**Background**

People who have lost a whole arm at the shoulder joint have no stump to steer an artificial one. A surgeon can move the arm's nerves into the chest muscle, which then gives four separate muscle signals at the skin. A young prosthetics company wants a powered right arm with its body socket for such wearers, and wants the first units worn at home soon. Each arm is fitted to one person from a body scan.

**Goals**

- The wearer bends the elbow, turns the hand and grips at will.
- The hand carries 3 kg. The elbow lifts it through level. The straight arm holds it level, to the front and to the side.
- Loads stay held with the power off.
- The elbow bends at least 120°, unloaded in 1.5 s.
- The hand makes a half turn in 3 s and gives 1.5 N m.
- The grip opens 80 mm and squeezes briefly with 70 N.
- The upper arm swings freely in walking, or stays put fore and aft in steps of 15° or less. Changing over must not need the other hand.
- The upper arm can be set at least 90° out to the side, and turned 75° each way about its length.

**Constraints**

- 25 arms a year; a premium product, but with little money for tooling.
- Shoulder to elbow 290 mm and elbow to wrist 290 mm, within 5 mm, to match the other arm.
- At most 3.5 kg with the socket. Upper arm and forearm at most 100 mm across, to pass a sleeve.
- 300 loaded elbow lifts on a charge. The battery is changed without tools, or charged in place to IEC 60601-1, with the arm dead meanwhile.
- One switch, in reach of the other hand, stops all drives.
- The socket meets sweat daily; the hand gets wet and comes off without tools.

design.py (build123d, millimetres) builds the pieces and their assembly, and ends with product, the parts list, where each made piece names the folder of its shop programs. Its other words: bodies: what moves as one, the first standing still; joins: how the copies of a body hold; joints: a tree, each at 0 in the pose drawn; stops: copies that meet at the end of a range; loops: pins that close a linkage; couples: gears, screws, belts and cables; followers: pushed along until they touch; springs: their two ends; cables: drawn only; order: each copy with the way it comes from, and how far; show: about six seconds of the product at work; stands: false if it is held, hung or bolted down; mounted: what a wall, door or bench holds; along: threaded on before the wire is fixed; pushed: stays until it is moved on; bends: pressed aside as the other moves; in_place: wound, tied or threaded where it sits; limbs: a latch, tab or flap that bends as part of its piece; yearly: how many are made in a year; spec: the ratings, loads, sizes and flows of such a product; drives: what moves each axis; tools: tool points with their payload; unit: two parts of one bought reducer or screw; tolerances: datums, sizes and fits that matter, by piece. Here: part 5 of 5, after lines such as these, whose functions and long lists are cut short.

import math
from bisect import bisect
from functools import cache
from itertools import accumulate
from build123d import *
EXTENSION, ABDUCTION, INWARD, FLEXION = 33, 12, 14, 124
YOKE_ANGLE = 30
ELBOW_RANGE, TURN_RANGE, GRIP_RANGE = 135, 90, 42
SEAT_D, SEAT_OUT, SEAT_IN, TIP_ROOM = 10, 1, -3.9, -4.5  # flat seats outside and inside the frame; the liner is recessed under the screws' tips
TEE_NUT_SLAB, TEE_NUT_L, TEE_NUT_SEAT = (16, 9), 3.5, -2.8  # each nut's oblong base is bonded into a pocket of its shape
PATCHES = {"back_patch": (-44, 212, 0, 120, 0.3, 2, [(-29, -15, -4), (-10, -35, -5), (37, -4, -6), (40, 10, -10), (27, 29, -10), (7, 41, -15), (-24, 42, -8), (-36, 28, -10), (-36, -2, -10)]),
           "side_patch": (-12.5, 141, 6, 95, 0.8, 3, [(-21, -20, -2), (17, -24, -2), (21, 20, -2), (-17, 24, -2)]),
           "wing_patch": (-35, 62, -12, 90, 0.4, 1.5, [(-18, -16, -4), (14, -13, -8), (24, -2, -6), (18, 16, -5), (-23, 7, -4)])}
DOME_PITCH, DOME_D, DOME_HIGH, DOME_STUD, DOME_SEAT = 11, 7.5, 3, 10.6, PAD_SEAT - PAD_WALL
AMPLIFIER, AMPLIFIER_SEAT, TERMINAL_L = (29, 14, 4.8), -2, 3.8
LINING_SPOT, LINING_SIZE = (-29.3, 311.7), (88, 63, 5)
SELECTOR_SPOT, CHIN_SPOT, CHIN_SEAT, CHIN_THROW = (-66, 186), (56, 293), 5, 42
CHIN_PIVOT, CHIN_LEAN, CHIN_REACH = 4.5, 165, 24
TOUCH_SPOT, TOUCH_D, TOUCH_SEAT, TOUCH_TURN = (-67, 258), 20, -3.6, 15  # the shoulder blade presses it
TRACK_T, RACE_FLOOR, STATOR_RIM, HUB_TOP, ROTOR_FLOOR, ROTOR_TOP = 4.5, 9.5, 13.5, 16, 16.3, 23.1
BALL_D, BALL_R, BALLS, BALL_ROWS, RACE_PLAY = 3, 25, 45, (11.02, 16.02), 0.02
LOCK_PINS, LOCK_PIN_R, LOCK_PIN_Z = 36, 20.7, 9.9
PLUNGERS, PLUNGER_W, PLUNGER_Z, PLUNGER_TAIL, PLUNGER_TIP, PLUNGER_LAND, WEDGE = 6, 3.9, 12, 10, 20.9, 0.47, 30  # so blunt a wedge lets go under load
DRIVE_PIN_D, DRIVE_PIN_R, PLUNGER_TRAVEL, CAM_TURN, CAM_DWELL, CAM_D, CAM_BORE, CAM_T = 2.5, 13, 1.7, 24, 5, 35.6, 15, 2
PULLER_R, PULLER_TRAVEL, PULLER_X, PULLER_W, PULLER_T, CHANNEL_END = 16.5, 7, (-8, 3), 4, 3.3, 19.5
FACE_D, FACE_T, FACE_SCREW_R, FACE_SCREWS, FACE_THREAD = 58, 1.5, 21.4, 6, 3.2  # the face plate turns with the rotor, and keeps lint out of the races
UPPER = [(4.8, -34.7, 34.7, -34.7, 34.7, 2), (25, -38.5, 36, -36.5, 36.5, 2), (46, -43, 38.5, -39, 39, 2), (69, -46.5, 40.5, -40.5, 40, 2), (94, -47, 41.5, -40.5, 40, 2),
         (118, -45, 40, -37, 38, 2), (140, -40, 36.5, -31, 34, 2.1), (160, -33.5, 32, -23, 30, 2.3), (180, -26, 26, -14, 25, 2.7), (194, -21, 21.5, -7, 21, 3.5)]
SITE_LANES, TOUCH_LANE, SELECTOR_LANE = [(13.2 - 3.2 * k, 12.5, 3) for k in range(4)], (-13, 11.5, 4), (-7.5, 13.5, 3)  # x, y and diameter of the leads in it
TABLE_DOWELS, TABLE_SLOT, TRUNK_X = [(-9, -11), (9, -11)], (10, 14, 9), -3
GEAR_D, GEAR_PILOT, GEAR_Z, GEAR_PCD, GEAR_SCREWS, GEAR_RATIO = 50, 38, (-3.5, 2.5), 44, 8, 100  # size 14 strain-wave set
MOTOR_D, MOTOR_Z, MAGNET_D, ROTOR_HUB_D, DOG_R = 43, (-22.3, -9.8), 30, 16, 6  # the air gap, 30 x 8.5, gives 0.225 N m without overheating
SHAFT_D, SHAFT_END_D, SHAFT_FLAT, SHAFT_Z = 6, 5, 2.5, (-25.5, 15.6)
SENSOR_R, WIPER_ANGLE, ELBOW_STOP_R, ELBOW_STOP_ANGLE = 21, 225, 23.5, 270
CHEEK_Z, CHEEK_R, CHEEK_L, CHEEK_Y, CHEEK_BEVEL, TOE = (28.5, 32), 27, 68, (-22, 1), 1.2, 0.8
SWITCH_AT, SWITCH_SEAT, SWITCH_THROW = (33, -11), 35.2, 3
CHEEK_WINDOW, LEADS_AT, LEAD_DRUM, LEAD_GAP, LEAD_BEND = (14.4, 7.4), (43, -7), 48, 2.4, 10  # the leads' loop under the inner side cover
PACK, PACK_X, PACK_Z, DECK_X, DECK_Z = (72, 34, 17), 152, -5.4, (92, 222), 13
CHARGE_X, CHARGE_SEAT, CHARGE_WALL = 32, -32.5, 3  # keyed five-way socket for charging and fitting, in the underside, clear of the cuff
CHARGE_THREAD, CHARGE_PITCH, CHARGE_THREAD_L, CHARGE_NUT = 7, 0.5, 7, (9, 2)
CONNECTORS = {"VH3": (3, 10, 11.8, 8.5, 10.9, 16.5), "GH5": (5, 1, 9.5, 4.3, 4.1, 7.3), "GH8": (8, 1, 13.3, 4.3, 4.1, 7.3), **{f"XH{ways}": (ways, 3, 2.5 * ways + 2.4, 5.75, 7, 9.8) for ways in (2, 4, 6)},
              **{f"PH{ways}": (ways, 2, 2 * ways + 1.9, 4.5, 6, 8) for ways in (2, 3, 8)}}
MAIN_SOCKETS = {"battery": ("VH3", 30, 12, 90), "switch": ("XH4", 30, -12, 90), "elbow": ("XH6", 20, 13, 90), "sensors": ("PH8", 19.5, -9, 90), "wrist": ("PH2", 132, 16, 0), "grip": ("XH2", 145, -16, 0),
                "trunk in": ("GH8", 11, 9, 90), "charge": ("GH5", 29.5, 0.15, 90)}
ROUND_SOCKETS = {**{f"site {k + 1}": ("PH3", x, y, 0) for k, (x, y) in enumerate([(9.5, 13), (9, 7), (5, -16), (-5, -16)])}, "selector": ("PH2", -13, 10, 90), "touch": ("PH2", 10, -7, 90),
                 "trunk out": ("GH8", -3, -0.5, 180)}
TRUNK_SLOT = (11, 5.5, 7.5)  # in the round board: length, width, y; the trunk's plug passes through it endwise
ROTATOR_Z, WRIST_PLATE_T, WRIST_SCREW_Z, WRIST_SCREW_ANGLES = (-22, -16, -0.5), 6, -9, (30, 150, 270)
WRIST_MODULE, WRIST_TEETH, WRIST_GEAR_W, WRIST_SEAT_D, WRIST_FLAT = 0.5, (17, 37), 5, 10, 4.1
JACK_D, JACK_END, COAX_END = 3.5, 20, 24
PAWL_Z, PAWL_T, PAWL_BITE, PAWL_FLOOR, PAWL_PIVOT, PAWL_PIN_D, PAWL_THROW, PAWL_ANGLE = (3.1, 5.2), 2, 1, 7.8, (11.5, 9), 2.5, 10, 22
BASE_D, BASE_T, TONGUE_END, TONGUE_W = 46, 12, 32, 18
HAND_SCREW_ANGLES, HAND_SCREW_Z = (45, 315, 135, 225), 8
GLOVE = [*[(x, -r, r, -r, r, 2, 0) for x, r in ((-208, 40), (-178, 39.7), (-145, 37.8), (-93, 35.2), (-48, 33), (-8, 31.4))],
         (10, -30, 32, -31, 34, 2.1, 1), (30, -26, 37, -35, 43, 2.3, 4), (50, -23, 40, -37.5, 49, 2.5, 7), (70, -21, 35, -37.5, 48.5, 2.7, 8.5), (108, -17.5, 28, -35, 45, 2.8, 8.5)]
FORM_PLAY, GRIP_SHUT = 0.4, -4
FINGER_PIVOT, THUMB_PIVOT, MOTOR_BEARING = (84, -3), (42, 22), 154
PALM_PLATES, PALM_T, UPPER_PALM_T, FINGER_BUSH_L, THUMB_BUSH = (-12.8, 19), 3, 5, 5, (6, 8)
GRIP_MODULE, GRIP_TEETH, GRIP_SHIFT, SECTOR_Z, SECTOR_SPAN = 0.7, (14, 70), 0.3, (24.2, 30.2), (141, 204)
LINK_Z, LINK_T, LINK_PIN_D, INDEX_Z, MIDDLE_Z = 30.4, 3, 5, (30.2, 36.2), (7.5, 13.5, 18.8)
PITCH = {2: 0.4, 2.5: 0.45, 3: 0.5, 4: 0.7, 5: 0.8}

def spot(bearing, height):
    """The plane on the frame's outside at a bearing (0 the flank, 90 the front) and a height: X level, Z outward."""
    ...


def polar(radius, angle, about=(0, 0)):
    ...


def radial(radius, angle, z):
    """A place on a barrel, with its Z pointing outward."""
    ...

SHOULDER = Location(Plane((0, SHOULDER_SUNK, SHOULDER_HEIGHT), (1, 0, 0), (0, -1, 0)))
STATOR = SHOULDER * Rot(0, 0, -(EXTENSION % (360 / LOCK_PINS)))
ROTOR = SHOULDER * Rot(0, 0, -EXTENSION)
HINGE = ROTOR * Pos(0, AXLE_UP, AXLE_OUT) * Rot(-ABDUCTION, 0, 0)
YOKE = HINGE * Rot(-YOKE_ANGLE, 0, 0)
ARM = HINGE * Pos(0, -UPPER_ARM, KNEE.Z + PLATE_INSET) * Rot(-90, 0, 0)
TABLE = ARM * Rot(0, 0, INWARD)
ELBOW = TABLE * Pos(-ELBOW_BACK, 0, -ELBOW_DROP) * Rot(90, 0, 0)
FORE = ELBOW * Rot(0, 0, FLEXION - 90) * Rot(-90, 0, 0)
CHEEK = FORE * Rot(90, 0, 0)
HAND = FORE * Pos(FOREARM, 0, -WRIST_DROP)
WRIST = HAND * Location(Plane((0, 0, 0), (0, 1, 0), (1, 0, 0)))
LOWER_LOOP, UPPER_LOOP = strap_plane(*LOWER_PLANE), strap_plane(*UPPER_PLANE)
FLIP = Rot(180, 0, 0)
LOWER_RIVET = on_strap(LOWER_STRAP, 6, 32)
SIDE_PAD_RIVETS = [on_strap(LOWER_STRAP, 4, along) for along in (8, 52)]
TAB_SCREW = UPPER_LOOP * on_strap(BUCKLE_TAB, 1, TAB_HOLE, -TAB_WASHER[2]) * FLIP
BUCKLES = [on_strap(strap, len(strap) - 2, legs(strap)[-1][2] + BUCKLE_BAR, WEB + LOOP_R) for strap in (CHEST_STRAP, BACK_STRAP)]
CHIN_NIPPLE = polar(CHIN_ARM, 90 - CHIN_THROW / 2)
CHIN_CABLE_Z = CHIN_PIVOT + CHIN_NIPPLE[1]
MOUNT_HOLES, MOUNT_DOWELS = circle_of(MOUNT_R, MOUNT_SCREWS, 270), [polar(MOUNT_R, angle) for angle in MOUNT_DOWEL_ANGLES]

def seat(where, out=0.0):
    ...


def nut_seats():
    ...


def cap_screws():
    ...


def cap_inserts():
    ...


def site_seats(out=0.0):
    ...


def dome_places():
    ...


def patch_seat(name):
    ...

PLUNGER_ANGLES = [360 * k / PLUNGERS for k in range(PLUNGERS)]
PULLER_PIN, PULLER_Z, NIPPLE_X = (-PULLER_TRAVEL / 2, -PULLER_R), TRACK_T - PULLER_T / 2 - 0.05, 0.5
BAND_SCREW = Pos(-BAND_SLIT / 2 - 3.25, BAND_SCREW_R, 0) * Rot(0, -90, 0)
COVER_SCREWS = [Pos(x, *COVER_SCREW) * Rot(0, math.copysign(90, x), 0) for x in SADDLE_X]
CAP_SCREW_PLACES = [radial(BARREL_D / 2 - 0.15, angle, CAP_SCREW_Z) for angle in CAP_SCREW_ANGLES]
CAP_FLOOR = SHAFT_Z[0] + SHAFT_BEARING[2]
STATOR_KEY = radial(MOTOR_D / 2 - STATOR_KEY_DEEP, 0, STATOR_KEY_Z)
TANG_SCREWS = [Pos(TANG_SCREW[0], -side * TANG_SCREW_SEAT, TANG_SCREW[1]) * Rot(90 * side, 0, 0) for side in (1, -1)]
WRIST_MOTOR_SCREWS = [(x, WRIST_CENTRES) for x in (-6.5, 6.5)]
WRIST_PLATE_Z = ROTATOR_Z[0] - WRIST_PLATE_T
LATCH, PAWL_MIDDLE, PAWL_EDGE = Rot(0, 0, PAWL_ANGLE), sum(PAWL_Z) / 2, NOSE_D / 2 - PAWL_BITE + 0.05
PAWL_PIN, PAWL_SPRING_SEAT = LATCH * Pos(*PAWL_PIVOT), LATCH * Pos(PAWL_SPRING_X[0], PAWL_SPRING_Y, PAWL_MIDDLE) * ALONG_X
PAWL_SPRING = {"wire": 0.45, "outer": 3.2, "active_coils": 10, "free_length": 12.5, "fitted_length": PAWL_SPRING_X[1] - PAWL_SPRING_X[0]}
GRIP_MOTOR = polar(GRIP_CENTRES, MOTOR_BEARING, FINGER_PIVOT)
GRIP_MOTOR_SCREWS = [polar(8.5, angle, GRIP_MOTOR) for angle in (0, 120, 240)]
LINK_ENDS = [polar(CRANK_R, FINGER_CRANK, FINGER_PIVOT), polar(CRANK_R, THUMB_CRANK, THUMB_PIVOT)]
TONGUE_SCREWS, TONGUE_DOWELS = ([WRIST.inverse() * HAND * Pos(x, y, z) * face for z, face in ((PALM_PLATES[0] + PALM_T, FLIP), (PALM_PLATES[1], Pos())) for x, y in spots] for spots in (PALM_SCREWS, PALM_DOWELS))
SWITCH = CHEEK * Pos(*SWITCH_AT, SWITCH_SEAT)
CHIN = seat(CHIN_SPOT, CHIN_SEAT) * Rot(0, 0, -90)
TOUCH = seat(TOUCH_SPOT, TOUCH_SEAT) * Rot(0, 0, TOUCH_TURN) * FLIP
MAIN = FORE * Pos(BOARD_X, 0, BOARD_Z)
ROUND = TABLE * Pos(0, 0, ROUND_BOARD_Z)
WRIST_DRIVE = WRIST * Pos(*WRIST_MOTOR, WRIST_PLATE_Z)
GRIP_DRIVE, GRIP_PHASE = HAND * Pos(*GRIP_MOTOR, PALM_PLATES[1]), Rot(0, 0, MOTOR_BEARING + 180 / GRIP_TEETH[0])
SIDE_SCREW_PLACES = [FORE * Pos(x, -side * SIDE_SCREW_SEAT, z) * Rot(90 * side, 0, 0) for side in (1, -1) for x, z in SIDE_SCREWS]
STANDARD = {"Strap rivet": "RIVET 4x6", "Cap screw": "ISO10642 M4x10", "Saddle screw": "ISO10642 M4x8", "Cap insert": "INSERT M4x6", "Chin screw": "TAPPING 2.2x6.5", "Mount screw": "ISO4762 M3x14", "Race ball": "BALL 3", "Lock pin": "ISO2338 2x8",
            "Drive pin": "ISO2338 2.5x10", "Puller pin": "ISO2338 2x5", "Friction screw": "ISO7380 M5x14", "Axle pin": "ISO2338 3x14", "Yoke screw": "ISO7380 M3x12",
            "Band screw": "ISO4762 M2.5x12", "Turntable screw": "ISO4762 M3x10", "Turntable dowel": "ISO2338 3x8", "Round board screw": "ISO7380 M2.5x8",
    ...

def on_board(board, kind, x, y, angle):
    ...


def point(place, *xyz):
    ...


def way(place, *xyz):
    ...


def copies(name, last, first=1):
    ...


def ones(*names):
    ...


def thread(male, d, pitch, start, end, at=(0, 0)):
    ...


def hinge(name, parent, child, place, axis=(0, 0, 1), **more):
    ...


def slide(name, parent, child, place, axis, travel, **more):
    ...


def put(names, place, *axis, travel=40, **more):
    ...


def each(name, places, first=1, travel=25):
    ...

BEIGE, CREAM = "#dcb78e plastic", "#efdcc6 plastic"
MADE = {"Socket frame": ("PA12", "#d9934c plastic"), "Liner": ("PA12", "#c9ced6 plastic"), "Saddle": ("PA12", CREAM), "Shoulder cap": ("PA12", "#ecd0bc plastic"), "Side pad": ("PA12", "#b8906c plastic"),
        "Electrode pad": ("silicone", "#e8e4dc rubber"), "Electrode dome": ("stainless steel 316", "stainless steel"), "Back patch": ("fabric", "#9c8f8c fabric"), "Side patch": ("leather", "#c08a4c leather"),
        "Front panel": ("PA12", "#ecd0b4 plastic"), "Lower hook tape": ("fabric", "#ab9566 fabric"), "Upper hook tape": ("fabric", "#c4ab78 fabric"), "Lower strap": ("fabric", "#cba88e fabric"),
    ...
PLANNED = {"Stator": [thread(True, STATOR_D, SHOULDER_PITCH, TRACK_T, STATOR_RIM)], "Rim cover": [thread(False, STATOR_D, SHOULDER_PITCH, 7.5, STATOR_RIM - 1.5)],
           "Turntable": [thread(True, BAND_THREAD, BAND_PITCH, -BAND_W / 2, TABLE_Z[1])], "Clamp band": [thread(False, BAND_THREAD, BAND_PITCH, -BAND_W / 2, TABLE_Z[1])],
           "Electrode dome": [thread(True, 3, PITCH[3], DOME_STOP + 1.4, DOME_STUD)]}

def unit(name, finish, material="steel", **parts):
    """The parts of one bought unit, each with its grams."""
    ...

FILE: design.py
BOUGHT = {**unit("EMG preamplifier, cased, 3.3 V, three M3 terminals with key holes", CREAM, "ABS", Amplifier=4), **unit("slab-base tee nut M4 x 3.5, base 9 x 16", "stainless steel", Tee_nut=1.3),
          **unit("bump switch 34 mm, 12 V 50 mA, on an M4 stud", "black plastic", "ABS", Selector=9), **unit("large washer ISO 7093, 4.3 x 12 x 1", "stainless steel", Tab_washer=0.8),
          **unit("two-position chin switch with push-push detent, for a release cable, 7 mm stroke", CREAM, "PA6", Chin_switch=6, Chin_lever=3), **unit("nylon spacer 2.7 x 5 x 3", "white plastic", "PA6", Board_spacer=0.1),
          **unit("flanged ball bearing F6805 ZZ, 25 x 37 x 7", "steel", Output_bearing_outer=16, Output_bearing_inner=8), **unit("BEARING 6803", "steel", Wrist_bearing_outer=5, Wrist_bearing_inner=3),
          **unit("BEARING 6801", "steel", Tail_bearing_outer=4, Tail_bearing_inner=2), **unit("wave spring washer 50.4 x 57.2 x 0.6, 10 waves", "steel", "spring steel", Wave_washer=2.7),
          **unit("crest-to-crest wave spring washer 7.2 x 8.8 x 3.6, free 5.2, 11 turns of 0.25 strip, 3.5 waves, 21 N/mm", "steel", "spring steel", Preload_washer=0.43),
          **unit("ball bearing 6705 ZZ, 25 x 32 x 4", "steel", Idle_bearing_outer=4.5, Idle_bearing_inner=2.5), **unit("ball bearing MR95 ZZ, 5 x 9 x 3", "steel", Shaft_bearing_outer=0.4, Shaft_bearing_inner=0.2),
          **unit("strain wave reducer, high-torque component set, size 14, 100:1, 10 N m rated, 14 average, 36 repeated, 70 momentary", "steel", Circular_spline=40, Flexspline=15, Wave_generator=35),
          **unit("reverse-locking roller clutch 26 x 6.5, 1 N m", "steel", Clutch_case=13, Clutch_core=9),
          **unit("frameless brushless motor 43 x 12.5, 12 V 55 W, 0.225 N m, 0.055 N m/A, 1 ohm, with a keyway", "copper", Elbow_stator=58, Elbow_magnets=31),
          **unit("Hall sensor ring with three latches, 3.3 V 15 mA, its two dowel holes timed to the keyway", "green", "FR4", Hall_board=0.8),
          **unit("membrane ring potentiometer 48 mm, 10 k, with sprung wiper", "black plastic", "PET", Sensor_track=0.6, Sensor_wiper=0.2),
          **unit("keyed push-pull panel socket, 5 ways, 30 V 1.5 A, M7 x 0.5", "chrome", "brass", Charge_jack=2.5), **unit("panel nut M7 x 0.5", "chrome", "brass", Jack_nut=0.5),
          **unit("snap-in slide switch 12 V 6 A", "black plastic", "PA6", Power_switch=1, Power_slider=0.2),
          **unit("lithium polymer pack 3S, 11.1 V 1100 mAh, with protection circuit, balancer, thermistor and pull tab", "#2c4a8c plastic", "PVC", Battery=92),
          **unit("circlip DIN 471 10 x 1", "blackened steel", "spring steel", Circlip=0.35),
          **unit("coaxial rotary plug (slip ring), 2 ways, 3 A", "black plastic", "PBT-GF30", Coax_plug=3), **unit("coaxial rotary socket (slip ring), 2 ways, 3 A", "black plastic", "PBT-GF30", Coax_socket=1),
          **unit("DC motor 16 mm with self-holding planetary gearhead 406:1, 6 V 4 W", "steel", Wrist_gearmotor=58, Wrist_motor_shaft=1.1),
          **unit("DC motor 22 mm with planetary gearhead 270:1, backlock and slip clutch, 6 V 8 W", "steel", Grip_gearmotor=92, Grip_motor_shaft=1.4),
          **unit("PTFE-lined wrapped bush 5 x 7 x 5", "steel", Finger_bush=0.7), **unit("PTFE-lined wrapped bush 6 x 8 x 6", "steel", Thumb_bush=1),
          **unit("PTFE-lined wrapped bush 6 x 8 x 4", "steel", Wrist_pinion_bush=0.7), **unit("PTFE-lined wrapped bush 3 x 4.5 x 4", "steel", Wrist_outboard_bush=0.3),
          **unit("PTFE-lined wrapped bush 8 x 10 x 4", "steel", Grip_pinion_bush=0.9), **unit("PTFE-lined wrapped bush 5 x 7 x 4", "steel", Grip_outboard_bush=0.6),
          **unit("shoulder screw ISO 7379, 6 x 40, M5", "steel", Thumb_screw=12),
          **unit("force-sensing touch pad 20 mm, 10 k, self-adhesive", "black plastic", "PET", Touch_pad=0.6)}
for kind, (ways, amperes, length, width, high, _) in CONNECTORS.items():
    grams = round(length * width * high / 1800, 2)
    BOUGHT |= unit(f"JST {kind[:2]} header and plug, {ways} ways, {amperes} A a way", "white plastic", "PA6", **{f"{kind}_socket": grams, f"{kind}_plug": grams})
for name, threads in {"Amplifier": [thread(False, 3, PITCH[3], 0, TERMINAL_L, (k * DOME_PITCH, 0)) for k in (-1, 0, 1)], "Tee nut": [thread(False, 4, PITCH[4], -1, TEE_NUT_L)], "Selector": [thread(True, 4, PITCH[4], 0, -5)],
                      "Charge jack": [thread(True, CHARGE_THREAD, CHARGE_PITCH, 0, -CHARGE_THREAD_L)], "Jack nut": [thread(False, CHARGE_THREAD, CHARGE_PITCH, 0, CHARGE_NUT[1])],
                      "Wave generator": [{"male": False, "d": 3, "pitch": PITCH[3], "from": [7, 0, 6], "to": [SHAFT_FLAT, 0, 6]}],
                      "Wrist gearmotor": [thread(False, 2, PITCH[2], 0, -5, (x, 0)) for x, _ in WRIST_MOTOR_SCREWS], "Thumb screw": [thread(True, 5, PITCH[5], -40, -49.5)],
                      "Grip gearmotor": [thread(False, 2, PITCH[2], 0, -5, (x - GRIP_MOTOR[0], y - GRIP_MOTOR[1])) for x, y in GRIP_MOTOR_SCREWS]}.items():
    BOUGHT[name]["threads"] = threads
BOUGHT["Circlip"]["flexible"] = BOUGHT["Wave washer"]["flexible"] = BOUGHT["Preload washer"]["flexible"] = True

UP, DOWN, WORLD = (0, 0, 1), (0, 0, -1), Location()
PLUNGER_PLACE = [STATOR * Rot(0, 0, angle) * Pos(DRIVE_PIN_R, 0, TRACK_T + 1) for angle in PLUNGER_ANGLES]


def fitted(table, *parts):
    """The copies of the sockets or plugs that stand on one board."""
    rows = [*MAIN_SOCKETS.values(), *ROUND_SOCKETS.values()]
    first = len(MAIN_SOCKETS) * (table is ROUND_SOCKETS)
    numbered = [(row[0], [r[0] for r in rows[:k + 1]].count(row[0])) for k, row in enumerate(rows)][first:first + len(table)]
    return [f"{kind} {part}-{n}" for kind, n in numbered for part in parts]


def board(name, place, table):
    return {"group": name, "steps": [{"put": ones(name)}, put(fitted(table, "socket"), place)]}


def plug_in(*names, travel=30):
    table, place = (MAIN_SOCKETS, MAIN) if names[0] in MAIN_SOCKETS else (ROUND_SOCKETS, ROUND)
    return put([copy for name, copy in zip(table, fitted(table, "plug")) if name in names], place, travel=travel)


def with_form(core, *steps):
    """A metal finger with its pressed parts and the soft form that is moulded on it."""
    return {"group": core, "steps": [{"put": ones(core)}, put(FINGER_FORMS[core], HAND), *steps]}


FINGER_FORMS = {"Index finger": "Index form", "Middle finger": "Middle form", "Ring finger": "Ring form", "Little finger": "Little form", "Thumb": "Thumb form"}
PAYLOAD, GRASP = 3, point(HAND, 98, 36, 12)
CLEAR_OF_SOCKET = {"shoulder abduction": 60}
REACHING_FORWARD = {"shoulder lock": CHIN_THROW, "shoulder flexion": EXTENSION + 90, "elbow": -FLEXION}  # only then can the arm cross the chest


def lead(d, finish, *runs):
    """A cable along runs of (body, place, points). A point may carry its heading as three more figures; the others follow their neighbours."""
    stations = [(body, place, p) for body, place, points in runs for p in points]
    spots = [(place * Pos(*p[:3])).position for _, place, p in stations]
    steps = [(b - a).normalized() for a, b in zip(spots, spots[1:])]
    headings = [way(place, *Vector(p[3:]).normalized()) if len(p) > 3 else way(WORLD, *(before + after).normalized()) for (_, place, p), before, after in zip(stations, steps[:1] + steps, steps + steps[-1:])]
    return {"d": d, "finish": finish, "through": [[body, point(place, *p[:3]), heading] for (body, place, p), heading in zip(stations, headings)]}


def on_frame(*spots):
    return "socket", WORLD, [tuple(spot(bearing, height).offset(out).origin) for bearing, height, out in spots]


def into_plug(name, *via, rise=6, aside=0):
    """The last run of a lead, down into its plug on one of the boards."""
    body, place, row = ("forearm", MAIN, MAIN_SOCKETS[name]) if name in MAIN_SOCKETS else ("elbow", ROUND, ROUND_SOCKETS[name])
    top = CONNECTORS[row[0]][-1]
    return body, on_board(place, *row), [*((x + aside, y, top + rise, *heading) for x, y, *heading in via), (aside, 0, top, *DOWN)]


def down_the_arm(x, y, _, first=0):
    """A bight on the arm's inner side gives the shoulder 130 mm of slack; another, in the shell, lets the plug hang 60 mm out of the collar."""
    top = UPPER[-1][0]
    return "upper arm", ARM, [(x, 55, 208, *DOWN), (x, 55, 176, *DOWN), (x, 42.5, 163.5, 0, -1, 0), (x, 30, 176, *UP), (x, y + 29, top + 8, *UP), (x, y + 16.5, top + 20.5, 0, -1, 0),
                              (x, y + 5.7, top + 14.2, 0, *polar(1, 270 - YOKE_ANGLE)), (x, y + 2, top + 7.7, 0, *polar(1, 270 - YOKE_ANGLE)), (x, y, top, *DOWN),
                              (x, y, top - 12, *DOWN), (x, 27, 120, *DOWN), (x, 27, 72, *DOWN), (x, 14, 59, 0, -1, 0), (x, 1, 72, *UP), (x, -12, 85, 0, -1, 0), (x, -25, 72, *DOWN)][first:]


def electrode_lead(site, lane, *over_frame):
    k = 3.2 * (lane - 1.5)
    return lead(3, PALE, ("socket", site_seats()[site - 1], [(AMPLIFIER[0] / 2, 0, 1.6, 1, 0, 0)]), on_frame(*over_frame),
                ("socket", WORLD, [(61, 58, 272.5 + k), (58, 33, 275 + k), (53, 12, 278 + k), (44, -10, 278 + k), (31, -24, 266 + 1.4 * k)]), ("upper arm", ARM, [(26 - k, 39, 225 + k)]),
                down_the_arm(*SITE_LANES[lane]), into_plug(f"site {site}", (0, 0), rise=12))


def across_elbow(lane, layer, window, first=0):
    """From the motor cap's slot through the hollow journal, round a loop under the side cover that opens as the elbow straightens, and in through the idle cheek's window."""
    under, centre = -CHEEK_Z[1] - LEAD_GAP / 2, polar(LEAD_BEND, 90 - FLEXION)
    x, y = LEADS_AT[0] + layer, LEADS_AT[1] + window
    return [("elbow", ELBOW, [(lane, 13.5, -26.9, 0, -1, 0), (lane, 6.7, -30.2, 0, -0.62, -0.78), (lane, 0, under, 0, -1, 0)][first:]),
            ("forearm", CHEEK, [*((*polar(LEAD_BEND - lane, angle, centre), under, *polar(1, angle + 90), 0) for angle in (215, 285)), (x - 6.5, y, under, 1, 0, 0), (x, y, -30.3, 0.7, 0, 0.7)])]


def phase_wire(k):
    lane, aside = 0.6 + 1.35 * k, 5 * (k - 1)
    return lead(1.3, BLACK, ("elbow", ELBOW, [(lane, 18.2, MOTOR_Z[0] + 0.3, *DOWN)]), *across_elbow(lane, -1.2, 1.35 * k - 0.4),
                ("forearm", FORE, [(56, 21.5, -9.9 + 1.35 * k, 1, 0, 0), (68, 20, -9.2 + 1.35 * k)]), into_plug("elbow", (0, 4.5, 0, -1, 0), rise=4.5, aside=aside))


def battery_wire(finish, aside, d=1.7):
    return lead(d, finish, ("forearm", FORE, [(PACK_X - PACK[0] / 2, 12 + aside, 7, -1, 0, 0), (106, 12 + aside, 7, -1, 0, 0)]), into_plug("battery", aside=aside))


def switch_wire(aside):
    return lead(1.7, RED, ("forearm", SWITCH, [(6.2, aside, -4.6, 0.94, 0.34, 0)]),
                ("forearm", FORE, [(46, -28, -8.2 + aside, 0.7, 0.7, 0), (56, -24.5, -8.8 + aside, 1, 0, 0), (70, -23.5, -8.8 + aside), (82, -22, -3 + aside)]), into_plug("switch", (0, 6, 0, -1, 0), rise=6, aside=-2.8 * aside))


PALE, RED, BLACK = "#e3dce0 rubber", "#b3261e rubber", "black rubber"
# Rails: the pack's 11.1 V (the processor holds it to 6 A, and reads its volts and, by the third wire, its thermistor) passes the power switch, which is the stop, and a 7.5 A fuse.
# From it one converter gives 7.2 V 5 A, and a regulator 3.3 V 0.15 A. A buzzer warns of a low pack.
# Charging: the keyed socket takes the arm's own 15 V supply (IEC 60601-1, class II, two means of patient protection), which isolates it from the mains. Behind a 0.5 A fuse, a charger on the board
# gives the pack 0.25 A up to 12.6 V, and stops by its timer and by the thermistor. The supply's volts also shut the converter down, so processor, preamplifiers and drives are dead while it charges.
# Fitting: the socket's other ways are the processor's serial line, its programming line and 3.3 V, for the clinic's optically isolated lead, by which gains and thresholds are set on the wearer.
# Elbow motor: three half bridges on 11.1 V, 5.3 A peak, by three wires; the XH plugs take two ways for each heavy wire. Its Hall sensors (3.3 V) and the potentiometer go to the "sensors" plug; the clutch needs no supply.
# Wrist and grip motors: one H bridge each on 7.2 V, limited by their shunts to 1.2 A (PH plug) and 2.5 A (XH plug); the grip's pair crosses the wrist in the coaxial plug.
# Four preamplifiers, touch pad and selector: 3.3 V, by the pale leads to the round board, then by a round 8-core cable to the processor's inputs.
CABLES = [
    electrode_lead(1, 0, (46.5, 255, 1.8), (45, 263, 1.8), (40.5, 267, 2.2)),
    electrode_lead(2, 1, (56, 247, 1.8), (52, 264, 1.8), (42.5, 270.4, 2)),
    electrode_lead(3, 2, (63, 266, 1.8), (53, 272.5, 1.8), (42, 273.6, 2)),
    electrode_lead(4, 3, (75.5, 246, 1.8), (73, 263, 1.8), (63, 274.5, 1.8), (52, 276.5, 1.8), (41, 276.5, 2.1)),
    lead(4, PALE, ("socket", TOUCH, [(TOUCH_D / 2, 0, -0.8, 1, 0, -0.35)]), on_frame((-54, 264.5, 3.4)),
         ("socket", WORLD, [(-111, 75, 278), (-100, 67, 293), (-84, 57, 303), (-69, 43, 306), (-58, 18, 302), (-52, -4, 288), (-46, -11, 260), (-45, -16, 240)]),
         down_the_arm(*TOUCH_LANE, 1), into_plug("touch", (0, 0), rise=14)),
    lead(3, PALE, ("socket", seat(SELECTOR_SPOT, SEAT_OUT), [(0, 17, 3, 0, 1, 0)]), on_frame((-64, 228, 1.8), (-61, 247, 1.8), (-53, 259, 2), (-45, 266, 3)),
         ("socket", WORLD, [(-108, 62, 279), (-102, 56, 289), (-94, 45, 295), (-87, 29, 294), (-77, 15, 292), (-61, 6, 291), (-43, -3, 284)]), ("upper arm", ARM, [(-22, 42, 226)]),
         down_the_arm(*SELECTOR_LANE), into_plug("selector", (0, 0), rise=12)),
    lead(1.5, PALE, ("chin lever", CHIN, [(CHIN_NIPPLE[0], 0, CHIN_CABLE_Z, 1, 0, 0)]), ("socket", CHIN, [(10, 0, CHIN_CABLE_Z, 1, 0, 0)]),
         ("socket", WORLD, [(67, 114, 287), (62, 90, 277), (63, 66, 268), (58, 36, 263), (49, 10, 261)]),
         ("socket", STATOR, [(32, -PULLER_R, PULLER_Z, -1, 0, 0), (CHANNEL_END, -PULLER_R, PULLER_Z, -1, 0, 0)]), ("puller", STATOR, [(NIPPLE_X, -PULLER_R, PULLER_Z, -1, 0, 0)])),
    lead(2, "white rubber", ("elbow", on_board(ROUND, *ROUND_SOCKETS["trunk out"]), [(0, 0, CONNECTORS["GH8"][-1], *UP)]),
         ("elbow", TABLE * Pos(TRUNK_X, TRUNK_SLOT[2]), [(0, -11.5, 30, *UP), (0, -3.8, 37.7, 0, 1, 0), (0, 3.9, 30, *DOWN), (0, 0, 14, *DOWN), (0, 0, -2, *DOWN)]),
         ("elbow", ELBOW, [(-1.2, 27.2, -14.3, *DOWN), (-1.2, 27.2, -20, *DOWN), (-1.2, 20.3, -26.9, 0, -1, 0)]), *across_elbow(-1.2, 1.4, -0.4),
         ("forearm", FORE, [(57, 24.6, -8, 1, 0, 0), (70, 24.4, -7), (77.5, 21.5, -3.6)]), into_plug("trunk in", (6.5, 0, -1, 0, 0), rise=6.5)),
    *map(phase_wire, range(3)),
    lead(1.5, "grey rubber", ("elbow", ELBOW, [(-3, 13, CAP_FLOOR, *DOWN), (-3, 11.4, -26.6)]), *across_elbow(-3, 1.2, -2.3, 1), ("forearm", FORE, [(57, 24.2, -9.9, 1, 0, 0), (68, 20, -10.2), (73, 4, -9)]),
         into_plug("sensors", (2, 5, 0, -1, 0), rise=5, aside=3)),
    lead(0.2, BLACK, ("forearm", CHEEK, [(x, -4, -CHEEK_Z[0] + 0.15, 1, 0, 0) for x in (SENSOR_R + 2, 44)]), ("forearm", FORE, [(54, 22, -5), (66, 12, -9), (76, -10, -6)]), into_plug("sensors", (0, 3), rise=4, aside=-5)),
    battery_wire(RED, -3.9), battery_wire("white rubber", 0, 1.2), battery_wire(BLACK, 3.9), switch_wire(0.9), switch_wire(-0.9),
    lead(1.8, RED, ("forearm", FORE, [(CHARGE_X, -2.9, CHARGE_SEAT + 10.5, 0, -1, 0), (34, -15, -20), (38.5, -21.5, -13), (44.5, -21.5, -9.6, 1, 0, 0), (66, -18, -9.8), (80, -4, -5)]),
         into_plug("charge", (0, 6, 0, -1, 0), rise=6)),
    # The wrist's and the grip's leads each have a loop: they are plugged in before the rotator is pushed the last 40 mm, while the hatch is empty.
    lead(1.3, RED, ("forearm", WRIST_DRIVE, [(4, 0, -62, *DOWN)]), ("forearm", FORE, [(193, 9, 4.5, 0, 1, 0), (198, 14, 5, 1, 0, 0), (213, 14, 8, 1, 0, 0), (219, 16, 2, *DOWN)]), into_plug("wrist", (6, 0, -1, 0, 0), rise=5)),
    lead(1.5, BLACK, ("forearm", WRIST, [(0, 0, WRIST_PLATE_Z - 12, *DOWN)]), ("forearm", FORE, [(234, -7, -8), (224, -13, 2), (212, -13, 11, -1, 0, 0), (203, -13, 11, -1, 0, 0), (197, -15, 5, *DOWN)]),
         into_plug("grip", (-6, 0, 1, 0, 0), rise=6)),
    lead(1.5, RED, ("hand", HAND, [(COAX_END, 0, 0, 1, 0, 0), (TONGUE_END + 1, 0, 0, 1, 0, 0), (39, -7, -3), (40, -12, -12), (41, -5, -23), (*polar(10.8, 220, GRIP_MOTOR), PALM_PLATES[1] - 46)]))]

product = {
    "name": "Myoelectric whole-arm prosthesis with frame socket",
    "yearly": 25,
    "pieces": {**{name: {"folder": name.lower().replace(" ", "_"), "material": material, "finish": finish, **({"threads": PLANNED[name]} if name in PLANNED else {})} for name, (material, finish) in MADE.items()},
               **{name: {"bought": size} for name, size in STANDARD.items()}, **BOUGHT},
    "bodies": {
        "socket": ones("Socket frame"),
        "chin lever": ones("Chin lever"),
        "puller": ones("Puller", "Puller pin"),
        "cam": ones("Cam ring"),

        **{f"plunger {k}": [f"Plunger-{k}", f"Drive pin-{k}"] for k in range(1, PLUNGERS + 1)},
        "shoulder": ones("Rotor", "Face plate", "Friction bush", "Friction screw") + copies("Face screw", FACE_SCREWS) + copies("Lock pin", LOCK_PINS),
        "upper arm": ones("Yoke", "Axle", "Arm plate", "Upper arm shell", "Lead grommet", "Lamination collar") + copies("Axle pin", 2) + copies("Yoke screw", 8),
        "elbow": ones("Elbow housing", "Wave washer", "Friction washer", "Clamp band", "Band screw", "Turntable", "Interconnect board", "Front cover", "Rear cover", "Output bearing outer", "Circular spline",
                      "Clutch carrier", "Clutch case", "Elbow stator", "Hall board", "Motor cap", "Sensor wiper", "Idle bearing inner") + ["Shaft bearing outer-2"] + copies("Turntable screw", 4) + copies("Turntable dowel", 2)
        + copies("Board spacer", 2) + copies("Round board screw", 2) + copies("Cover screw", 2) + copies("Gear screw", GEAR_SCREWS) + copies("Motor cap screw", 3) + copies("Timing pin", 3) + fitted(ROUND_SOCKETS, "socket", "plug"),
        # The rotor hub turns a few degrees on the shaft before its dogs free the clutch
        "elbow rotor": ones("Wave shaft", "Wave generator", "Wave screw", "Clutch core", "Rotor hub", "Elbow magnets") + copies("Shaft bearing inner", 2) + copies("Clutch dog", 2),
        "forearm": ones("Drive cheek", "Idle cheek", "Output bearing inner", "Output hub", "Flexspline", "Flexspline clamp", "Preload washer", "Shaft bearing outer", "Idle bearing outer", "Sensor track", "Cross block",
                        "Main board", "Forearm shell", "Outer side cover", "Inner side cover", "Power switch", "Battery", "Battery cover", "Wrist ring", "Rotator housing", "Rotator plate", "Wrist gearmotor", "Coax plug",
                        "Charge jack", "Jack nut", "Wrist bearing outer", "Tail bearing outer", "Wrist pinion bush", "Wrist outboard bush")
        + copies("Output screw", 6) + copies("Cheek screw", 4) + copies("Cheek dowel", 2) + copies("Main board screw", 2) + copies("Shell screw", 4) + copies("Side cover screw", 4) + copies("Rotator screw", 3)
        + copies("Tang screw", 2) + copies("Rotator plate screw", 3) + copies("Rotator dowel", 2) + copies("Wrist motor screw", 2) + fitted(MAIN_SOCKETS, "socket", "plug"),
        "power slider": ones("Power slider"),
        "wrist rotor": ones("Wrist motor shaft", "Wrist pinion"),
        "spindle": ones("Wrist spindle", "Wrist gear", "Circlip", "Wrist bearing inner", "Tail bearing inner"),
        "hand": ones("Hand base", "Coax socket", "Pawl pin", "Pawl spring", "Lower palm plate", "Upper palm plate", "Grip gearmotor", "Grip pinion bush", "Grip outboard bush", "Pinion bridge", "Grip stop pin",
                     "Thumb screw", "Thumb nut", "Palm shell", "Back shell", "Gear guard", "Glove")
        + copies("Nose dowel", 2) + copies("Palm dowel", 4) + copies("Palm screw", 4) + copies("Upper palm screw", 4) + copies("Finger bush", 2) + copies("Grip motor screw", 3)
        + copies("Bridge dowel", 2) + copies("Bridge screw", 2) + copies("Inner hand screw", 4) + copies("Guard screw", 2),
        "pawl": ones("Pawl"),
        "grip rotor": ones("Grip motor shaft", "Grip pinion"),
        "fingers": ones("Finger sector", "Index finger", "Middle finger", "Ring finger", "Little finger", "Index form", "Middle form", "Ring form", "Little form", "Finger axle", "Tie pin", "Link pin"),
        "thumb": ones("Thumb", "Thumb bush", "Thumb form") + ["Link pin-2"],
        "link": ones("Thumb link")},
    # Screws in metal are fitted with medium thread lock; the friction screw and the band's screw have a nylon patch, so that they can be set again.
    "joins": [
        *[[f"{name}-1", "Socket frame-1", "glue"] for name in ("Liner", "Shoulder cap", "Saddle", "Back patch", "Side patch", "Wing patch", "Lower hook tape", "Touch pad")], ["Upper hook tape-1", "Front panel-1", "glue"],
        ["Saddle lining-1", "Saddle-1", "glue"], ["Side lining-1", "Side pad-1", "glue"], ["Back hook tape-1", "Back strap-1", "sew"], *[[pin, "Stator-1", "press"] for pin in copies("Mount dowel", 2)],
        *[[nut, "Socket frame-1", "glue"] for nut in copies("Tee nut", 8)], *[[insert, "Shoulder cap-1", "press"] for insert in copies("Cap insert", 6)], ["Rim cover-1", "Stator-1", "glue"],  # the thread is locked once the races are set
        *[[header, board, "solder"] for board, table in (("Main board-1", MAIN_SOCKETS), ("Interconnect board-1", ROUND_SOCKETS)) for header in fitted(table, "socket")],
        ["Lower strap-1", "Lower hook tape-1", "sew"], ["Chest strap-1", "Upper hook tape-1", "sew"],  # hook and loop, which the wearer opens to put the socket on
        ["Chest strap-1", "Buckle-1", "tie"], ["Back strap-1", "Buckle-1", "tie"], ["Back strap-1", "Buckle-2", "tie"],
        *[[pin, "Rotor-1", "press"] for pin in copies("Lock pin", LOCK_PINS)], *[[f"Drive pin-{k}", f"Plunger-{k}", "glue"] for k in range(1, PLUNGERS + 1)], ["Puller pin-1", "Puller-1", "press"],
        ["Mounting ring-1", "Shoulder cap-1", "glue"], ["Friction bush-1", "Rotor-1", "clamp"], ["Arm plate-1", "Upper arm shell-1", "glue"], ["Lamination collar-1", "Upper arm shell-1", "glue"],
        ["Lead grommet-1", "Upper arm shell-1", "glue"], *[[pin, piece, "press"] for pin in copies("Axle pin", 2) for piece in ones("Yoke", "Axle")],
        *[[pin, "Elbow housing-1", "press"] for pin in (*copies("Turntable dowel", 2), "Output bearing outer-1")], ["Output bearing inner-1", "Output hub-1", "press"], ["Clutch case-1", "Clutch carrier-1", "glue"],
        *[[ring, "Wave shaft-1", "glue"] for ring in copies("Shaft bearing inner", 2)],
        *[[pin, "Rotor hub-1", "press"] for pin in copies("Clutch dog", 2)], ["Elbow magnets-1", "Rotor hub-1", "glue"], ["Elbow stator-1", "Motor cap-1", "glue"], ["Sensor wiper-1", "Motor cap-1", "glue"], ["Hall board-1", "Motor cap-1", "glue"],
        *[[part, "Motor cap-1", "press"] for part in ones("Idle bearing inner") + copies("Timing pin", 3)], ["Idle bearing outer-1", "Idle cheek-1", "glue"], ["Sensor track-1", "Idle cheek-1", "glue"],
        *[[pin, "Cross block-1", "press"] for pin in copies("Cheek dowel", 2)], ["Power switch-1", "Outer side cover-1", "snap"], ["Battery cover-1", "Forearm shell-1", "snap"], ["Wrist ring-1", "Forearm shell-1", "glue"],
        *[[part, "Rotator housing-1", "press"] for part in ones("Wrist bearing outer", "Tail bearing outer", "Wrist outboard bush") + copies("Rotator dowel", 2)],
        *[[ring, "Wrist spindle-1", "press"] for ring in ones("Wrist bearing inner", "Tail bearing inner")], ["Wrist pinion bush-1", "Rotator plate-1", "press"],
        ["Circlip-1", "Wrist spindle-1", "snap"], ["Coax plug-1", "Rotator plate-1", "glue"], ["Coax socket-1", "Hand base-1", "glue"],
        *[[pin, "Hand base-1", "press"] for pin in copies("Nose dowel", 2) + copies("Palm dowel", 4) + ones("Pawl pin")], ["Finger bush-1", "Lower palm plate-1", "press"],
        *[[part, "Upper palm plate-1", "press"] for part in ["Finger bush-2", *ones("Grip pinion bush", "Grip stop pin"), *copies("Bridge dowel", 2)]], ["Grip outboard bush-1", "Pinion bridge-1", "press"],
        ["Link pin-1", "Finger sector-1", "press"], ["Link pin-2", "Thumb-1", "press"], ["Thumb bush-1", "Thumb-1", "press"], *[[*ones(form, core), "overmould"] for core, form in FINGER_FORMS.items()],
        *[[pin, piece, "press"] for pin in ones("Finger axle", "Tie pin") for piece in ones("Finger sector", "Index finger", "Middle finger", "Ring finger", "Little finger")]],
    "joints": [
        hinge("shoulder lock", "socket", "chin lever", CHIN * Pos(0, 0, CHIN_PIVOT), (0, -1, 0), range=[0, CHIN_THROW], holds_by=ones("Chin lever", "Chin switch")),
        slide("puller", "socket", "puller", STATOR * Pos(*PULLER_PIN, PULLER_Z), (1, 0, 0), [0, PULLER_TRAVEL]),
        hinge("cam", "socket", "cam", STATOR * Pos(0, 0, TRACK_T + 1), range=[0, CAM_TURN]),
        *[slide(f"plunger {k}", "socket", f"plunger {k}", place, (-1, 0, 0), [0, PLUNGER_TRAVEL]) for k, place in enumerate(PLUNGER_PLACE, 1)],
        # The joint locks all round; the leads that loop past it allow only the swing of an arm
        hinge("shoulder flexion", "socket", "shoulder", SHOULDER * Pos(0, 0, STATOR_RIM), after={"shoulder lock": CHIN_THROW, **CLEAR_OF_SOCKET}, holds_by=["Plunger-1", "Lock pin-4"]),
        hinge("shoulder abduction", "shoulder", "upper arm", HINGE, (-1, 0, 0), range=[-YOKE_ANGLE - ABDUCTION, 180 - YOKE_ANGLE - ABDUCTION], after=REACHING_FORWARD, holds_by=ones("Friction bush", "Axle")),
        hinge("upper arm rotation", "upper arm", "elbow", TABLE, range=[-TURN_RANGE - INWARD, TURN_RANGE - INWARD], after=CLEAR_OF_SOCKET, holds_by=ones("Friction washer", "Lamination collar")),
        hinge("elbow", "elbow", "forearm", ELBOW, range=[-FLEXION, ELBOW_RANGE - FLEXION]),
        hinge("elbow rotor", "elbow", "elbow rotor", ELBOW),
        slide("power", "forearm", "power slider", SWITCH, (-1, 0, 0), [0, SWITCH_THROW], holds_by=ones("Power slider", "Power switch")),
        hinge("wrist", "forearm", "spindle", WRIST),
        slide("hand off", "spindle", "hand", WRIST * Pos(0, 0, PAWL_MIDDLE), UP, [0, -GLOVE[0][0]], comes_out=True, after={"hand release": PAWL_THROW}, holds_by=ones("Pawl", "Wrist spindle")),
        hinge("hand release", "hand", "pawl", WRIST * PAWL_PIN * Pos(0, 0, PAWL_MIDDLE), range=[0, PAWL_THROW]),
        hinge("wrist rotor", "forearm", "wrist rotor", WRIST_DRIVE),
        hinge("grip", "hand", "fingers", HAND * Pos(*FINGER_PIVOT, PALM_PLATES[1]), DOWN, range=[GRIP_SHUT, GRIP_RANGE]),
        hinge("grip rotor", "hand", "grip rotor", GRIP_DRIVE, DOWN),
        hinge("thumb", "hand", "thumb", HAND * Pos(*THUMB_PIVOT, SECTOR_Z[0] + 3)),
        hinge("link", "fingers", "link", HAND * Pos(*LINK_ENDS[0], LINK_Z + 1))],
    "stops": [{"joint": "upper arm rotation", "at": at - INWARD, "between": ones("Turntable", "Lamination collar")} for at in (-TURN_RANGE, TURN_RANGE)]
    + [{"joint": "elbow", "at": at - FLEXION, "between": ones("Drive cheek", "Elbow housing")} for at in (0, ELBOW_RANGE)]
    + [{"joint": "grip", "at": at, "between": ones("Finger sector", "Grip stop pin")} for at in (GRIP_SHUT, GRIP_RANGE)]
    + [{"joint": "hand release", "at": at, "between": ones("Pawl", "Hand base")} for at in (0, PAWL_THROW)],
    "loops": [{"between": ["link", "thumb"], "at": point(HAND, *LINK_ENDS[1], LINK_Z + 1), "axis": way(HAND)},
              {"type": "slot", "between": ["cam", "puller"], "at": point(STATOR, *PULLER_PIN, TRACK_T + 1), "axis": way(STATOR), "along": way(STATOR, *polar(1, 270 - CAM_TURN / 2), 0)}],
    "couples": [{"follows": "puller", "drive": "shoulder lock", "ratio": PULLER_TRAVEL / CHIN_THROW, "cable": True},
                {"follows": "elbow rotor", "drive": "elbow", "ratio": -GEAR_RATIO, "between": ones("Wave generator", "Flexspline"), "unit": True},
                {"follows": "wrist rotor", "drive": "wrist", "ratio": -WRIST_TEETH[1] / WRIST_TEETH[0], "between": ones("Wrist pinion", "Wrist gear")},
                {"follows": "grip rotor", "drive": "grip", "ratio": -GRIP_TEETH[1] / GRIP_TEETH[0], "between": ones("Grip pinion", "Finger sector")}],
    "followers": [*[{"joint": f"plunger {k}", "between": [f"Drive pin-{k}", "Cam ring-1"], "pushed": True} for k in range(1, PLUNGERS + 1)],
                  {"joint": "glove fingers", "between": ["glove fingers", "Index form-1"], "pushed": True}, {"joint": "glove thumb", "between": ["glove thumb", "Thumb form-1"], "pushed": True}],
    "bends": [["Glove-1", copy] for copy in ones(*FINGER_FORMS, *FINGER_FORMS.values(), "Upper arm shell")],  # the loose cuff may turn with the hand, and its long side then folds in the elbow's crook
    "limbs": [{"name": "glove fingers", "of": "Glove-1", "box": [[80, -70, -45], [170, 9.8, 55]], "at": point(HAND, *FINGER_PIVOT, 0), "axis": way(HAND, *DOWN), "range": [GRIP_SHUT - 1, GRIP_RANGE + 1]},
              {"name": "glove thumb", "of": "Glove-1", "box": [[44, 9.9, 11.5], [150, 70, 55]], "at": point(HAND, *THUMB_PIVOT, 28), "axis": way(HAND), "range": [GRIP_SHUT - 1, GRIP_RANGE + 1]}],
    "springs": [{"copy": "Puller spring-1", "from": ["puller", point(STATOR, PULLER_X[1], -PULLER_R, PULLER_Z)], "to": ["socket", point(STATOR, CHANNEL_END, -PULLER_R, PULLER_Z)]},
                {"copy": "Pawl spring-1", "from": ["hand", point(WRIST * PAWL_SPRING_SEAT)], "to": ["pawl", point(WRIST * PAWL_SPRING_SEAT, 0, 0, PAWL_SPRING["fitted_length"])]}],
    # elbow: 0.225 N m (0.29 at 5.3 A) x 100 x 0.65, of which the reducer takes 14 on average; 1,920 rpm unloaded, 1,240 (74 degrees a second) at the rated torque, for the seconds of a lift
    # wrist: 0.9 N m (1.25 at 1.2 A) x 37/17 x 0.95, 29 rpm; grip: 1.65 N m (3.1 for the last squeeze, over 90 N at the tips) x 70/14 x 0.9, 25 rpm
    # The brakes are a reverse-locking clutch, a self-holding gearhead and a backlock, which need no current
    "drives": [{"joint": "elbow", "by": ones("Elbow stator", "Elbow magnets"), "rated": 14, "peak": 18.8, "speed": 115, "brake": True},
               {"joint": "wrist", "by": ones("Wrist gearmotor", "Wrist motor shaft"), "rated": 1.85, "peak": 2.6, "speed": 81, "brake": True},
               {"joint": "grip", "by": ones("Grip gearmotor", "Grip motor shaft"), "rated": 7.4, "peak": 13.9, "speed": 30, "brake": True}],
    "tools": [{"on": "Hand base-1", "at": GRASP, "payload_kg": PAYLOAD}],
    "cables": CABLES,
    "order": [
        {"put": ["Socket frame-1"]}, *each("Tee nut", [p * FLIP for p in nut_seats()]),
        {"group": "shoulder", "steps": [
            {"group": "rotor", "steps": [{"put": ["Rotor-1"]}, put(copies("Lock pin", LOCK_PINS), ROTOR, *DOWN),
                                         *[step for k, place in enumerate(PLUNGER_PLACE, 1) for step in (
                                             {"group": f"plunger {k}", "steps": [{"put": [f"Plunger-{k}"]}, put(f"Drive pin-{k}", place, *DOWN)]},
                                             {"put": [f"@plunger {k}"], "path": [way(place, -3, 0, 0), way(place, 0, 0, -25)]})]]},
            {"put": ["Rim cover-1"]}, put(copies("Race ball", 2 * BALLS, BALLS + 1), STATOR, *DOWN), put("@rotor", STATOR, *DOWN), put(copies("Race ball", BALLS), STATOR, *DOWN),
            {"group": "stator", "steps": [{"put": ["Stator-1"]}, put(copies("Mount dowel", 2), STATOR, *DOWN)]}, put("@stator", STATOR, *DOWN), put("Cam ring", STATOR, *DOWN),
            {"group": "puller", "steps": [{"put": ["Puller-1"]}, put("Puller pin", STATOR)]},
            {"group": "track", "steps": [{"put": ["Track plate-1"]}, put("@puller", STATOR), put("Puller spring", STATOR)]}, put("@track", STATOR, *DOWN),
            put("Shoulder cap", STATOR, *DOWN, travel=60), {"put": ["Mounting ring-1"], "path": [[0, 4, 0], [-8, 100, -25]]},
            *[{"put": [f"Mount screw-{k}"], "path": [[0, 15, 0], way(STATOR, -x - 10, -y - 12, -90)]} for k, (x, y) in enumerate(MOUNT_HOLES, 1)],
            put("Face plate", ROTOR), put(copies("Face screw", FACE_SCREWS), ROTOR), put("Friction bush", ROTOR, 1, 0, 0), put("Friction screw", ROTOR),
            *each("Cap insert", cap_inserts()), put("Buckle-2", UPPER_LOOP * BUCKLES[1]), {"put": ["Buckle tab-1"], "in_place": "threaded"}, put("Tab washer", TAB_SCREW), put("Tab screw", TAB_SCREW)]},
        put("@shoulder", SHOULDER, travel=130), *each("Cap screw", cap_screws()), put("Liner", WORLD, 0, 1, 0, travel=200),
        *[put(name.capitalize().replace("_", " "), patch_seat(name)) for name in PATCHES], put("Selector", seat(SELECTOR_SPOT)), put("Touch pad", TOUCH),
        *each("Electrode pad", [site * FLIP for site in site_seats()]), *each("Amplifier", site_seats()), *each("Electrode dome", [p * FLIP for p in dome_places()]),
        put("Saddle", WORLD, 0, -0.2, 1, travel=80), put("Saddle lining", seat(LINING_SPOT), *DOWN), put("Front panel", WORLD, 1, 0, 0), *each("Saddle screw", nut_seats()[:-1]),
        put(["Chin switch", "Chin lever"], CHIN), *each("Chin screw", [CHIN] * 2), put("Lower hook tape", WORLD, 1, -1, 0), put("Upper hook tape", UPPER_LOOP, 1, -0.3, 0),
        {"group": "belt", "steps": [{"put": ["Side pad-1"]}, {"put": ["Lower strap-1"], "in_place": "tied"}, *each("Pad rivet", [LOWER_LOOP * p for p in SIDE_PAD_RIVETS]),
                                    put("Side lining", LOWER_LOOP, 0, -1, 0, travel=80)]},  # laid round the pad and riveted
        put("@belt", LOWER_LOOP, 0, 1, 0, travel=200), put("Strap rivet", LOWER_LOOP * LOWER_RIVET),
        put("Buckle-1", UPPER_LOOP * BUCKLES[0]), {"put": ["Chest strap-1"], "in_place": "threaded"},
        {"put": ["Back strap-1"], "in_place": "threaded"}, put("Back hook tape", UPPER_LOOP),
        {"group": "upper arm", "steps": [{"put": ["Lamination collar-1"]}, put("Clamp band", TABLE), put("Upper arm shell", ARM), put("Lead grommet", ARM), put("Arm plate", ARM, travel=100),
                                         put("Yoke", YOKE), put(copies("Yoke screw", 8), YOKE, *DOWN)]},
        put("@upper arm", SHOULDER, travel=60), put("Axle", YOKE, 1, 0, 0, travel=45), put(copies("Axle pin", 2), YOKE),
        {"group": "forearm", "steps": [
            {"put": ["Elbow housing-1"]}, put(["Output bearing outer", "Output bearing inner"], ELBOW), put("Output hub", ELBOW, *DOWN, travel=70),
            put("Circular spline", ELBOW, *DOWN, travel=50), put("Flexspline", ELBOW, *DOWN, travel=70), put("Flexspline clamp", ELBOW, *DOWN, travel=70),
            put("Drive cheek", CHEEK), put(copies("Output screw", 6), CHEEK), put("Preload washer", ELBOW, *DOWN, travel=70),
            {"group": "wave", "steps": [
                {"put": ["Wave shaft-1"]}, put("Wave generator", ELBOW), put("Wave screw", ELBOW, 1, 0, 0), put(["Shaft bearing outer-1", "Shaft bearing inner-1"], ELBOW),
                {"group": "clutch", "steps": [{"put": ["Clutch carrier-1"]}, put(["Clutch case", "Clutch core"], ELBOW, *DOWN)]}, put("@clutch", ELBOW, *DOWN),
                {"group": "motor rotor", "steps": [{"put": ["Rotor hub-1"]}, put(copies("Clutch dog", 2), ELBOW), put("Elbow magnets", ELBOW, *DOWN)]}, put("@motor rotor", ELBOW, *DOWN),
                put(["Shaft bearing outer-2", "Shaft bearing inner-2"], ELBOW, *DOWN)]},
            put("@wave", ELBOW, *DOWN, travel=70), put(copies("Gear screw", GEAR_SCREWS), ELBOW, *DOWN),
            {"group": "motor cap", "steps": [{"put": ["Motor cap-1"]}, put(["Idle bearing outer", "Idle bearing inner"], ELBOW, *DOWN), put(copies("Timing pin", 2), ELBOW), put("Timing pin-3", ELBOW * STATOR_KEY),
                                             put("Hall board", ELBOW), put("Elbow stator", ELBOW), put("Sensor wiper", ELBOW, *DOWN)]},
            put("@motor cap", ELBOW, *DOWN), *each("Motor cap screw", [ELBOW * p for p in CAP_SCREW_PLACES]), put(copies("Turntable dowel", 2), TABLE),
            put("Front cover", ELBOW, 1, 0, 0), put("Rear cover", ELBOW, -1, 0, 0), *each("Cover screw", [ELBOW * p for p in COVER_SCREWS]),
            {"group": "block", "steps": [{"put": ["Cross block-1"]}, *each("Cheek dowel", [CHEEK, CHEEK * FLIP]), board("Main board", FORE, MAIN_SOCKETS), put("@Main board", FORE), put(copies("Main board screw", 2), FORE)]},
            put("@block", CHEEK, *DOWN, travel=80), put(copies("Cheek screw", 2), CHEEK),
            {"group": "idle", "steps": [{"put": ["Idle cheek-1"]}, put("Sensor track", CHEEK)]},
            put("@idle", CHEEK, *DOWN), put(copies("Cheek screw", 4, 3), CHEEK, *DOWN), plug_in("elbow", "sensors", "trunk in"),
            {"group": "shell", "steps": [{"put": ["Forearm shell-1"]}, put("Wrist ring", WRIST), put("Charge jack", FORE, *DOWN), put("Jack nut", FORE)]},
            put("@shell", WRIST, travel=230), put(copies("Shell screw", 4), FORE, *DOWN), *each("Tang screw", [FORE * p for p in TANG_SCREWS]),
            {"group": "outer cover", "steps": [{"put": ["Outer side cover-1"]}, put(["Power switch", "Power slider"], CHEEK)]},
            *[{"put": [cover], "path": [way(CHEEK, -TOE, 0, 0), way(CHEEK, 0, 0, 40 * side)]} for cover, side in (("@outer cover", 1), ("Inner side cover-1", -1))],
            *each("Side cover screw", SIDE_SCREW_PLACES), plug_in("switch", "charge"),
            {"group": "rotator", "steps": [
                {"group": "spindle", "steps": [{"put": ["Wrist spindle-1"]}, put(["Wrist bearing outer", "Wrist bearing inner"], WRIST, *DOWN)]},
                {"put": ["Rotator housing-1"]}, put(["Wrist outboard bush", *copies("Rotator dowel", 2)], WRIST, *DOWN), put("@spindle", WRIST),  # each bearing goes in under a ring that presses on both its races
                put(["Tail bearing outer", "Tail bearing inner"], WRIST, *DOWN), put("Wrist gear", WRIST, *DOWN), put("Circlip", WRIST, *DOWN),
                {"group": "wrist motor", "steps": [{"put": ["Rotator plate-1"]}, put("Wrist pinion bush", WRIST), put(["Wrist gearmotor", "Wrist motor shaft"], WRIST, *DOWN), put(copies("Wrist motor screw", 2), WRIST),
                                                   put("Wrist pinion", WRIST)]},
                put("@wrist motor", WRIST, *DOWN), put(copies("Rotator plate screw", 3), WRIST, *DOWN, travel=80), put("Coax plug", WRIST, *DOWN, travel=110)]},
            plug_in("wrist", "grip"), put("@rotator", WRIST, travel=100), *each("Rotator screw", [WRIST * radial(0, angle, 0) for angle in WRIST_SCREW_ANGLES]),
            put("Battery", FORE), plug_in("battery"), put("Battery cover", FORE),
            put("Turntable", TABLE), put(copies("Turntable screw", 4), TABLE), put("Wave washer", TABLE), put("Friction washer", TABLE),
            put(copies("Board spacer", 2), TABLE), board("Interconnect board", TABLE, ROUND_SOCKETS), put("@Interconnect board", TABLE), put(copies("Round board screw", 2), TABLE), plug_in(*ROUND_SOCKETS)]},
        {"group": "hand", "steps": [
            {"group": "upper plate", "steps": [{"put": ["Upper palm plate-1"]}, put(["Finger bush-2", "Grip pinion bush", "Grip stop pin", *copies("Bridge dowel", 2)], HAND),
                                               put(["Grip gearmotor", "Grip motor shaft"], HAND, *DOWN), put(copies("Grip motor screw", 3), HAND), put("Grip pinion", HAND)]},
            {"group": "lower plate", "steps": [{"put": ["Lower palm plate-1"]}, put("Finger bush-1", HAND)]},
            {"group": "sector", "steps": [{"put": ["Finger sector-1"]}, put("Link pin-1", HAND)]}, {"group": "bridge", "steps": [{"put": ["Pinion bridge-1"]}, put("Grip outboard bush", HAND)]},
            *map(with_form, list(FINGER_FORMS)[:-1]), with_form("Thumb", put(["Thumb bush", "Link pin-2"], HAND)),
            {"put": ["Hand base-1"]}, put(copies("Nose dowel", 2), WRIST, *DOWN), *each("Palm dowel", [WRIST * p for p in TONGUE_DOWELS]), put("Coax socket", WRIST),
            put("Pawl spring", WRIST * PAWL_SPRING_SEAT), put("Pawl", WRIST * PAWL_SPRING_SEAT), put("Pawl pin", WRIST, *DOWN),
            put("@upper plate", HAND, travel=70), put(copies("Upper palm screw", 4), HAND), put("@lower plate", HAND, *DOWN), put(copies("Palm screw", 4), HAND, *DOWN),
            put("@Middle finger", HAND, 1, 0, 0), put("@Ring finger", HAND, 1, 0, 0), put("@Little finger", HAND, *DOWN), put("@sector", HAND), put("@Index finger", HAND),
            put("Finger axle", HAND, travel=70), put("Tie pin", HAND, travel=70), put("@Thumb", HAND), put("Thumb screw", HAND, travel=60), put("Thumb nut", HAND, *DOWN),
            put("Thumb link", HAND), put("@bridge", HAND), put(copies("Bridge screw", 2), HAND),
            put("Palm shell", HAND, 0, 1, 0, travel=80), put("Back shell", HAND, 0, -1, 0), *each("Inner hand screw", [WRIST * radial(0, angle, 0) for angle in HAND_SCREW_ANGLES]),
            put("Gear guard", HAND), put(copies("Guard screw", 2), HAND)]},
        {"group": "arm", "steps": [{"put": ["@hand"]}, put("@forearm", WRIST, *DOWN, aside={"Pawl-1": way(WRIST * LATCH, PAWL_BITE + 0.1, 0, 0)}), put("Glove", WRIST, travel=360)]},
        put("@arm", TABLE, *DOWN, travel=30), put("Band screw", TABLE * BAND_SCREW),  # the leads that hang from the collar are plugged in; then the captive band is screwed down
    ],
    "show": [{"move": {"shoulder lock": CHIN_THROW, "shoulder abduction": 25}, "seconds": 0.6},
             {"move": {"shoulder flexion": 70, "upper arm rotation": -20}, "seconds": 0.9},
             {"move": {"elbow": -80, "grip": 32}, "seconds": 1.1},
             {"move": {"wrist": -80}, "seconds": 1},
             {"move": {"grip": 12}, "seconds": 0.7},
             {"move": {"elbow": -5, "wrist": 0, "upper arm rotation": 15}, "seconds": 1.1},
             {"move": {"shoulder flexion": 0, "upper arm rotation": 0, "grip": 0}, "seconds": 0.7},
             {"move": {"shoulder abduction": 0, "elbow": 0}, "seconds": 0.4},
             {"move": {"shoulder lock": 0}, "seconds": 0.3}],
    "tolerances": {"together": [["Yoke", "Axle"]]},  # a reamer is run through both before the cross pins go in
    "stands": False,
    "mounted": ones("Socket frame"),  # strapped to the wearer's chest
    "spec": {"grams": 3000, "volts": 11.1,
             "loads": [{"on": "Hand base-1", "newtons": round(9.81 * PAYLOAD), "way": list(DOWN), "at": GRASP}]},
}
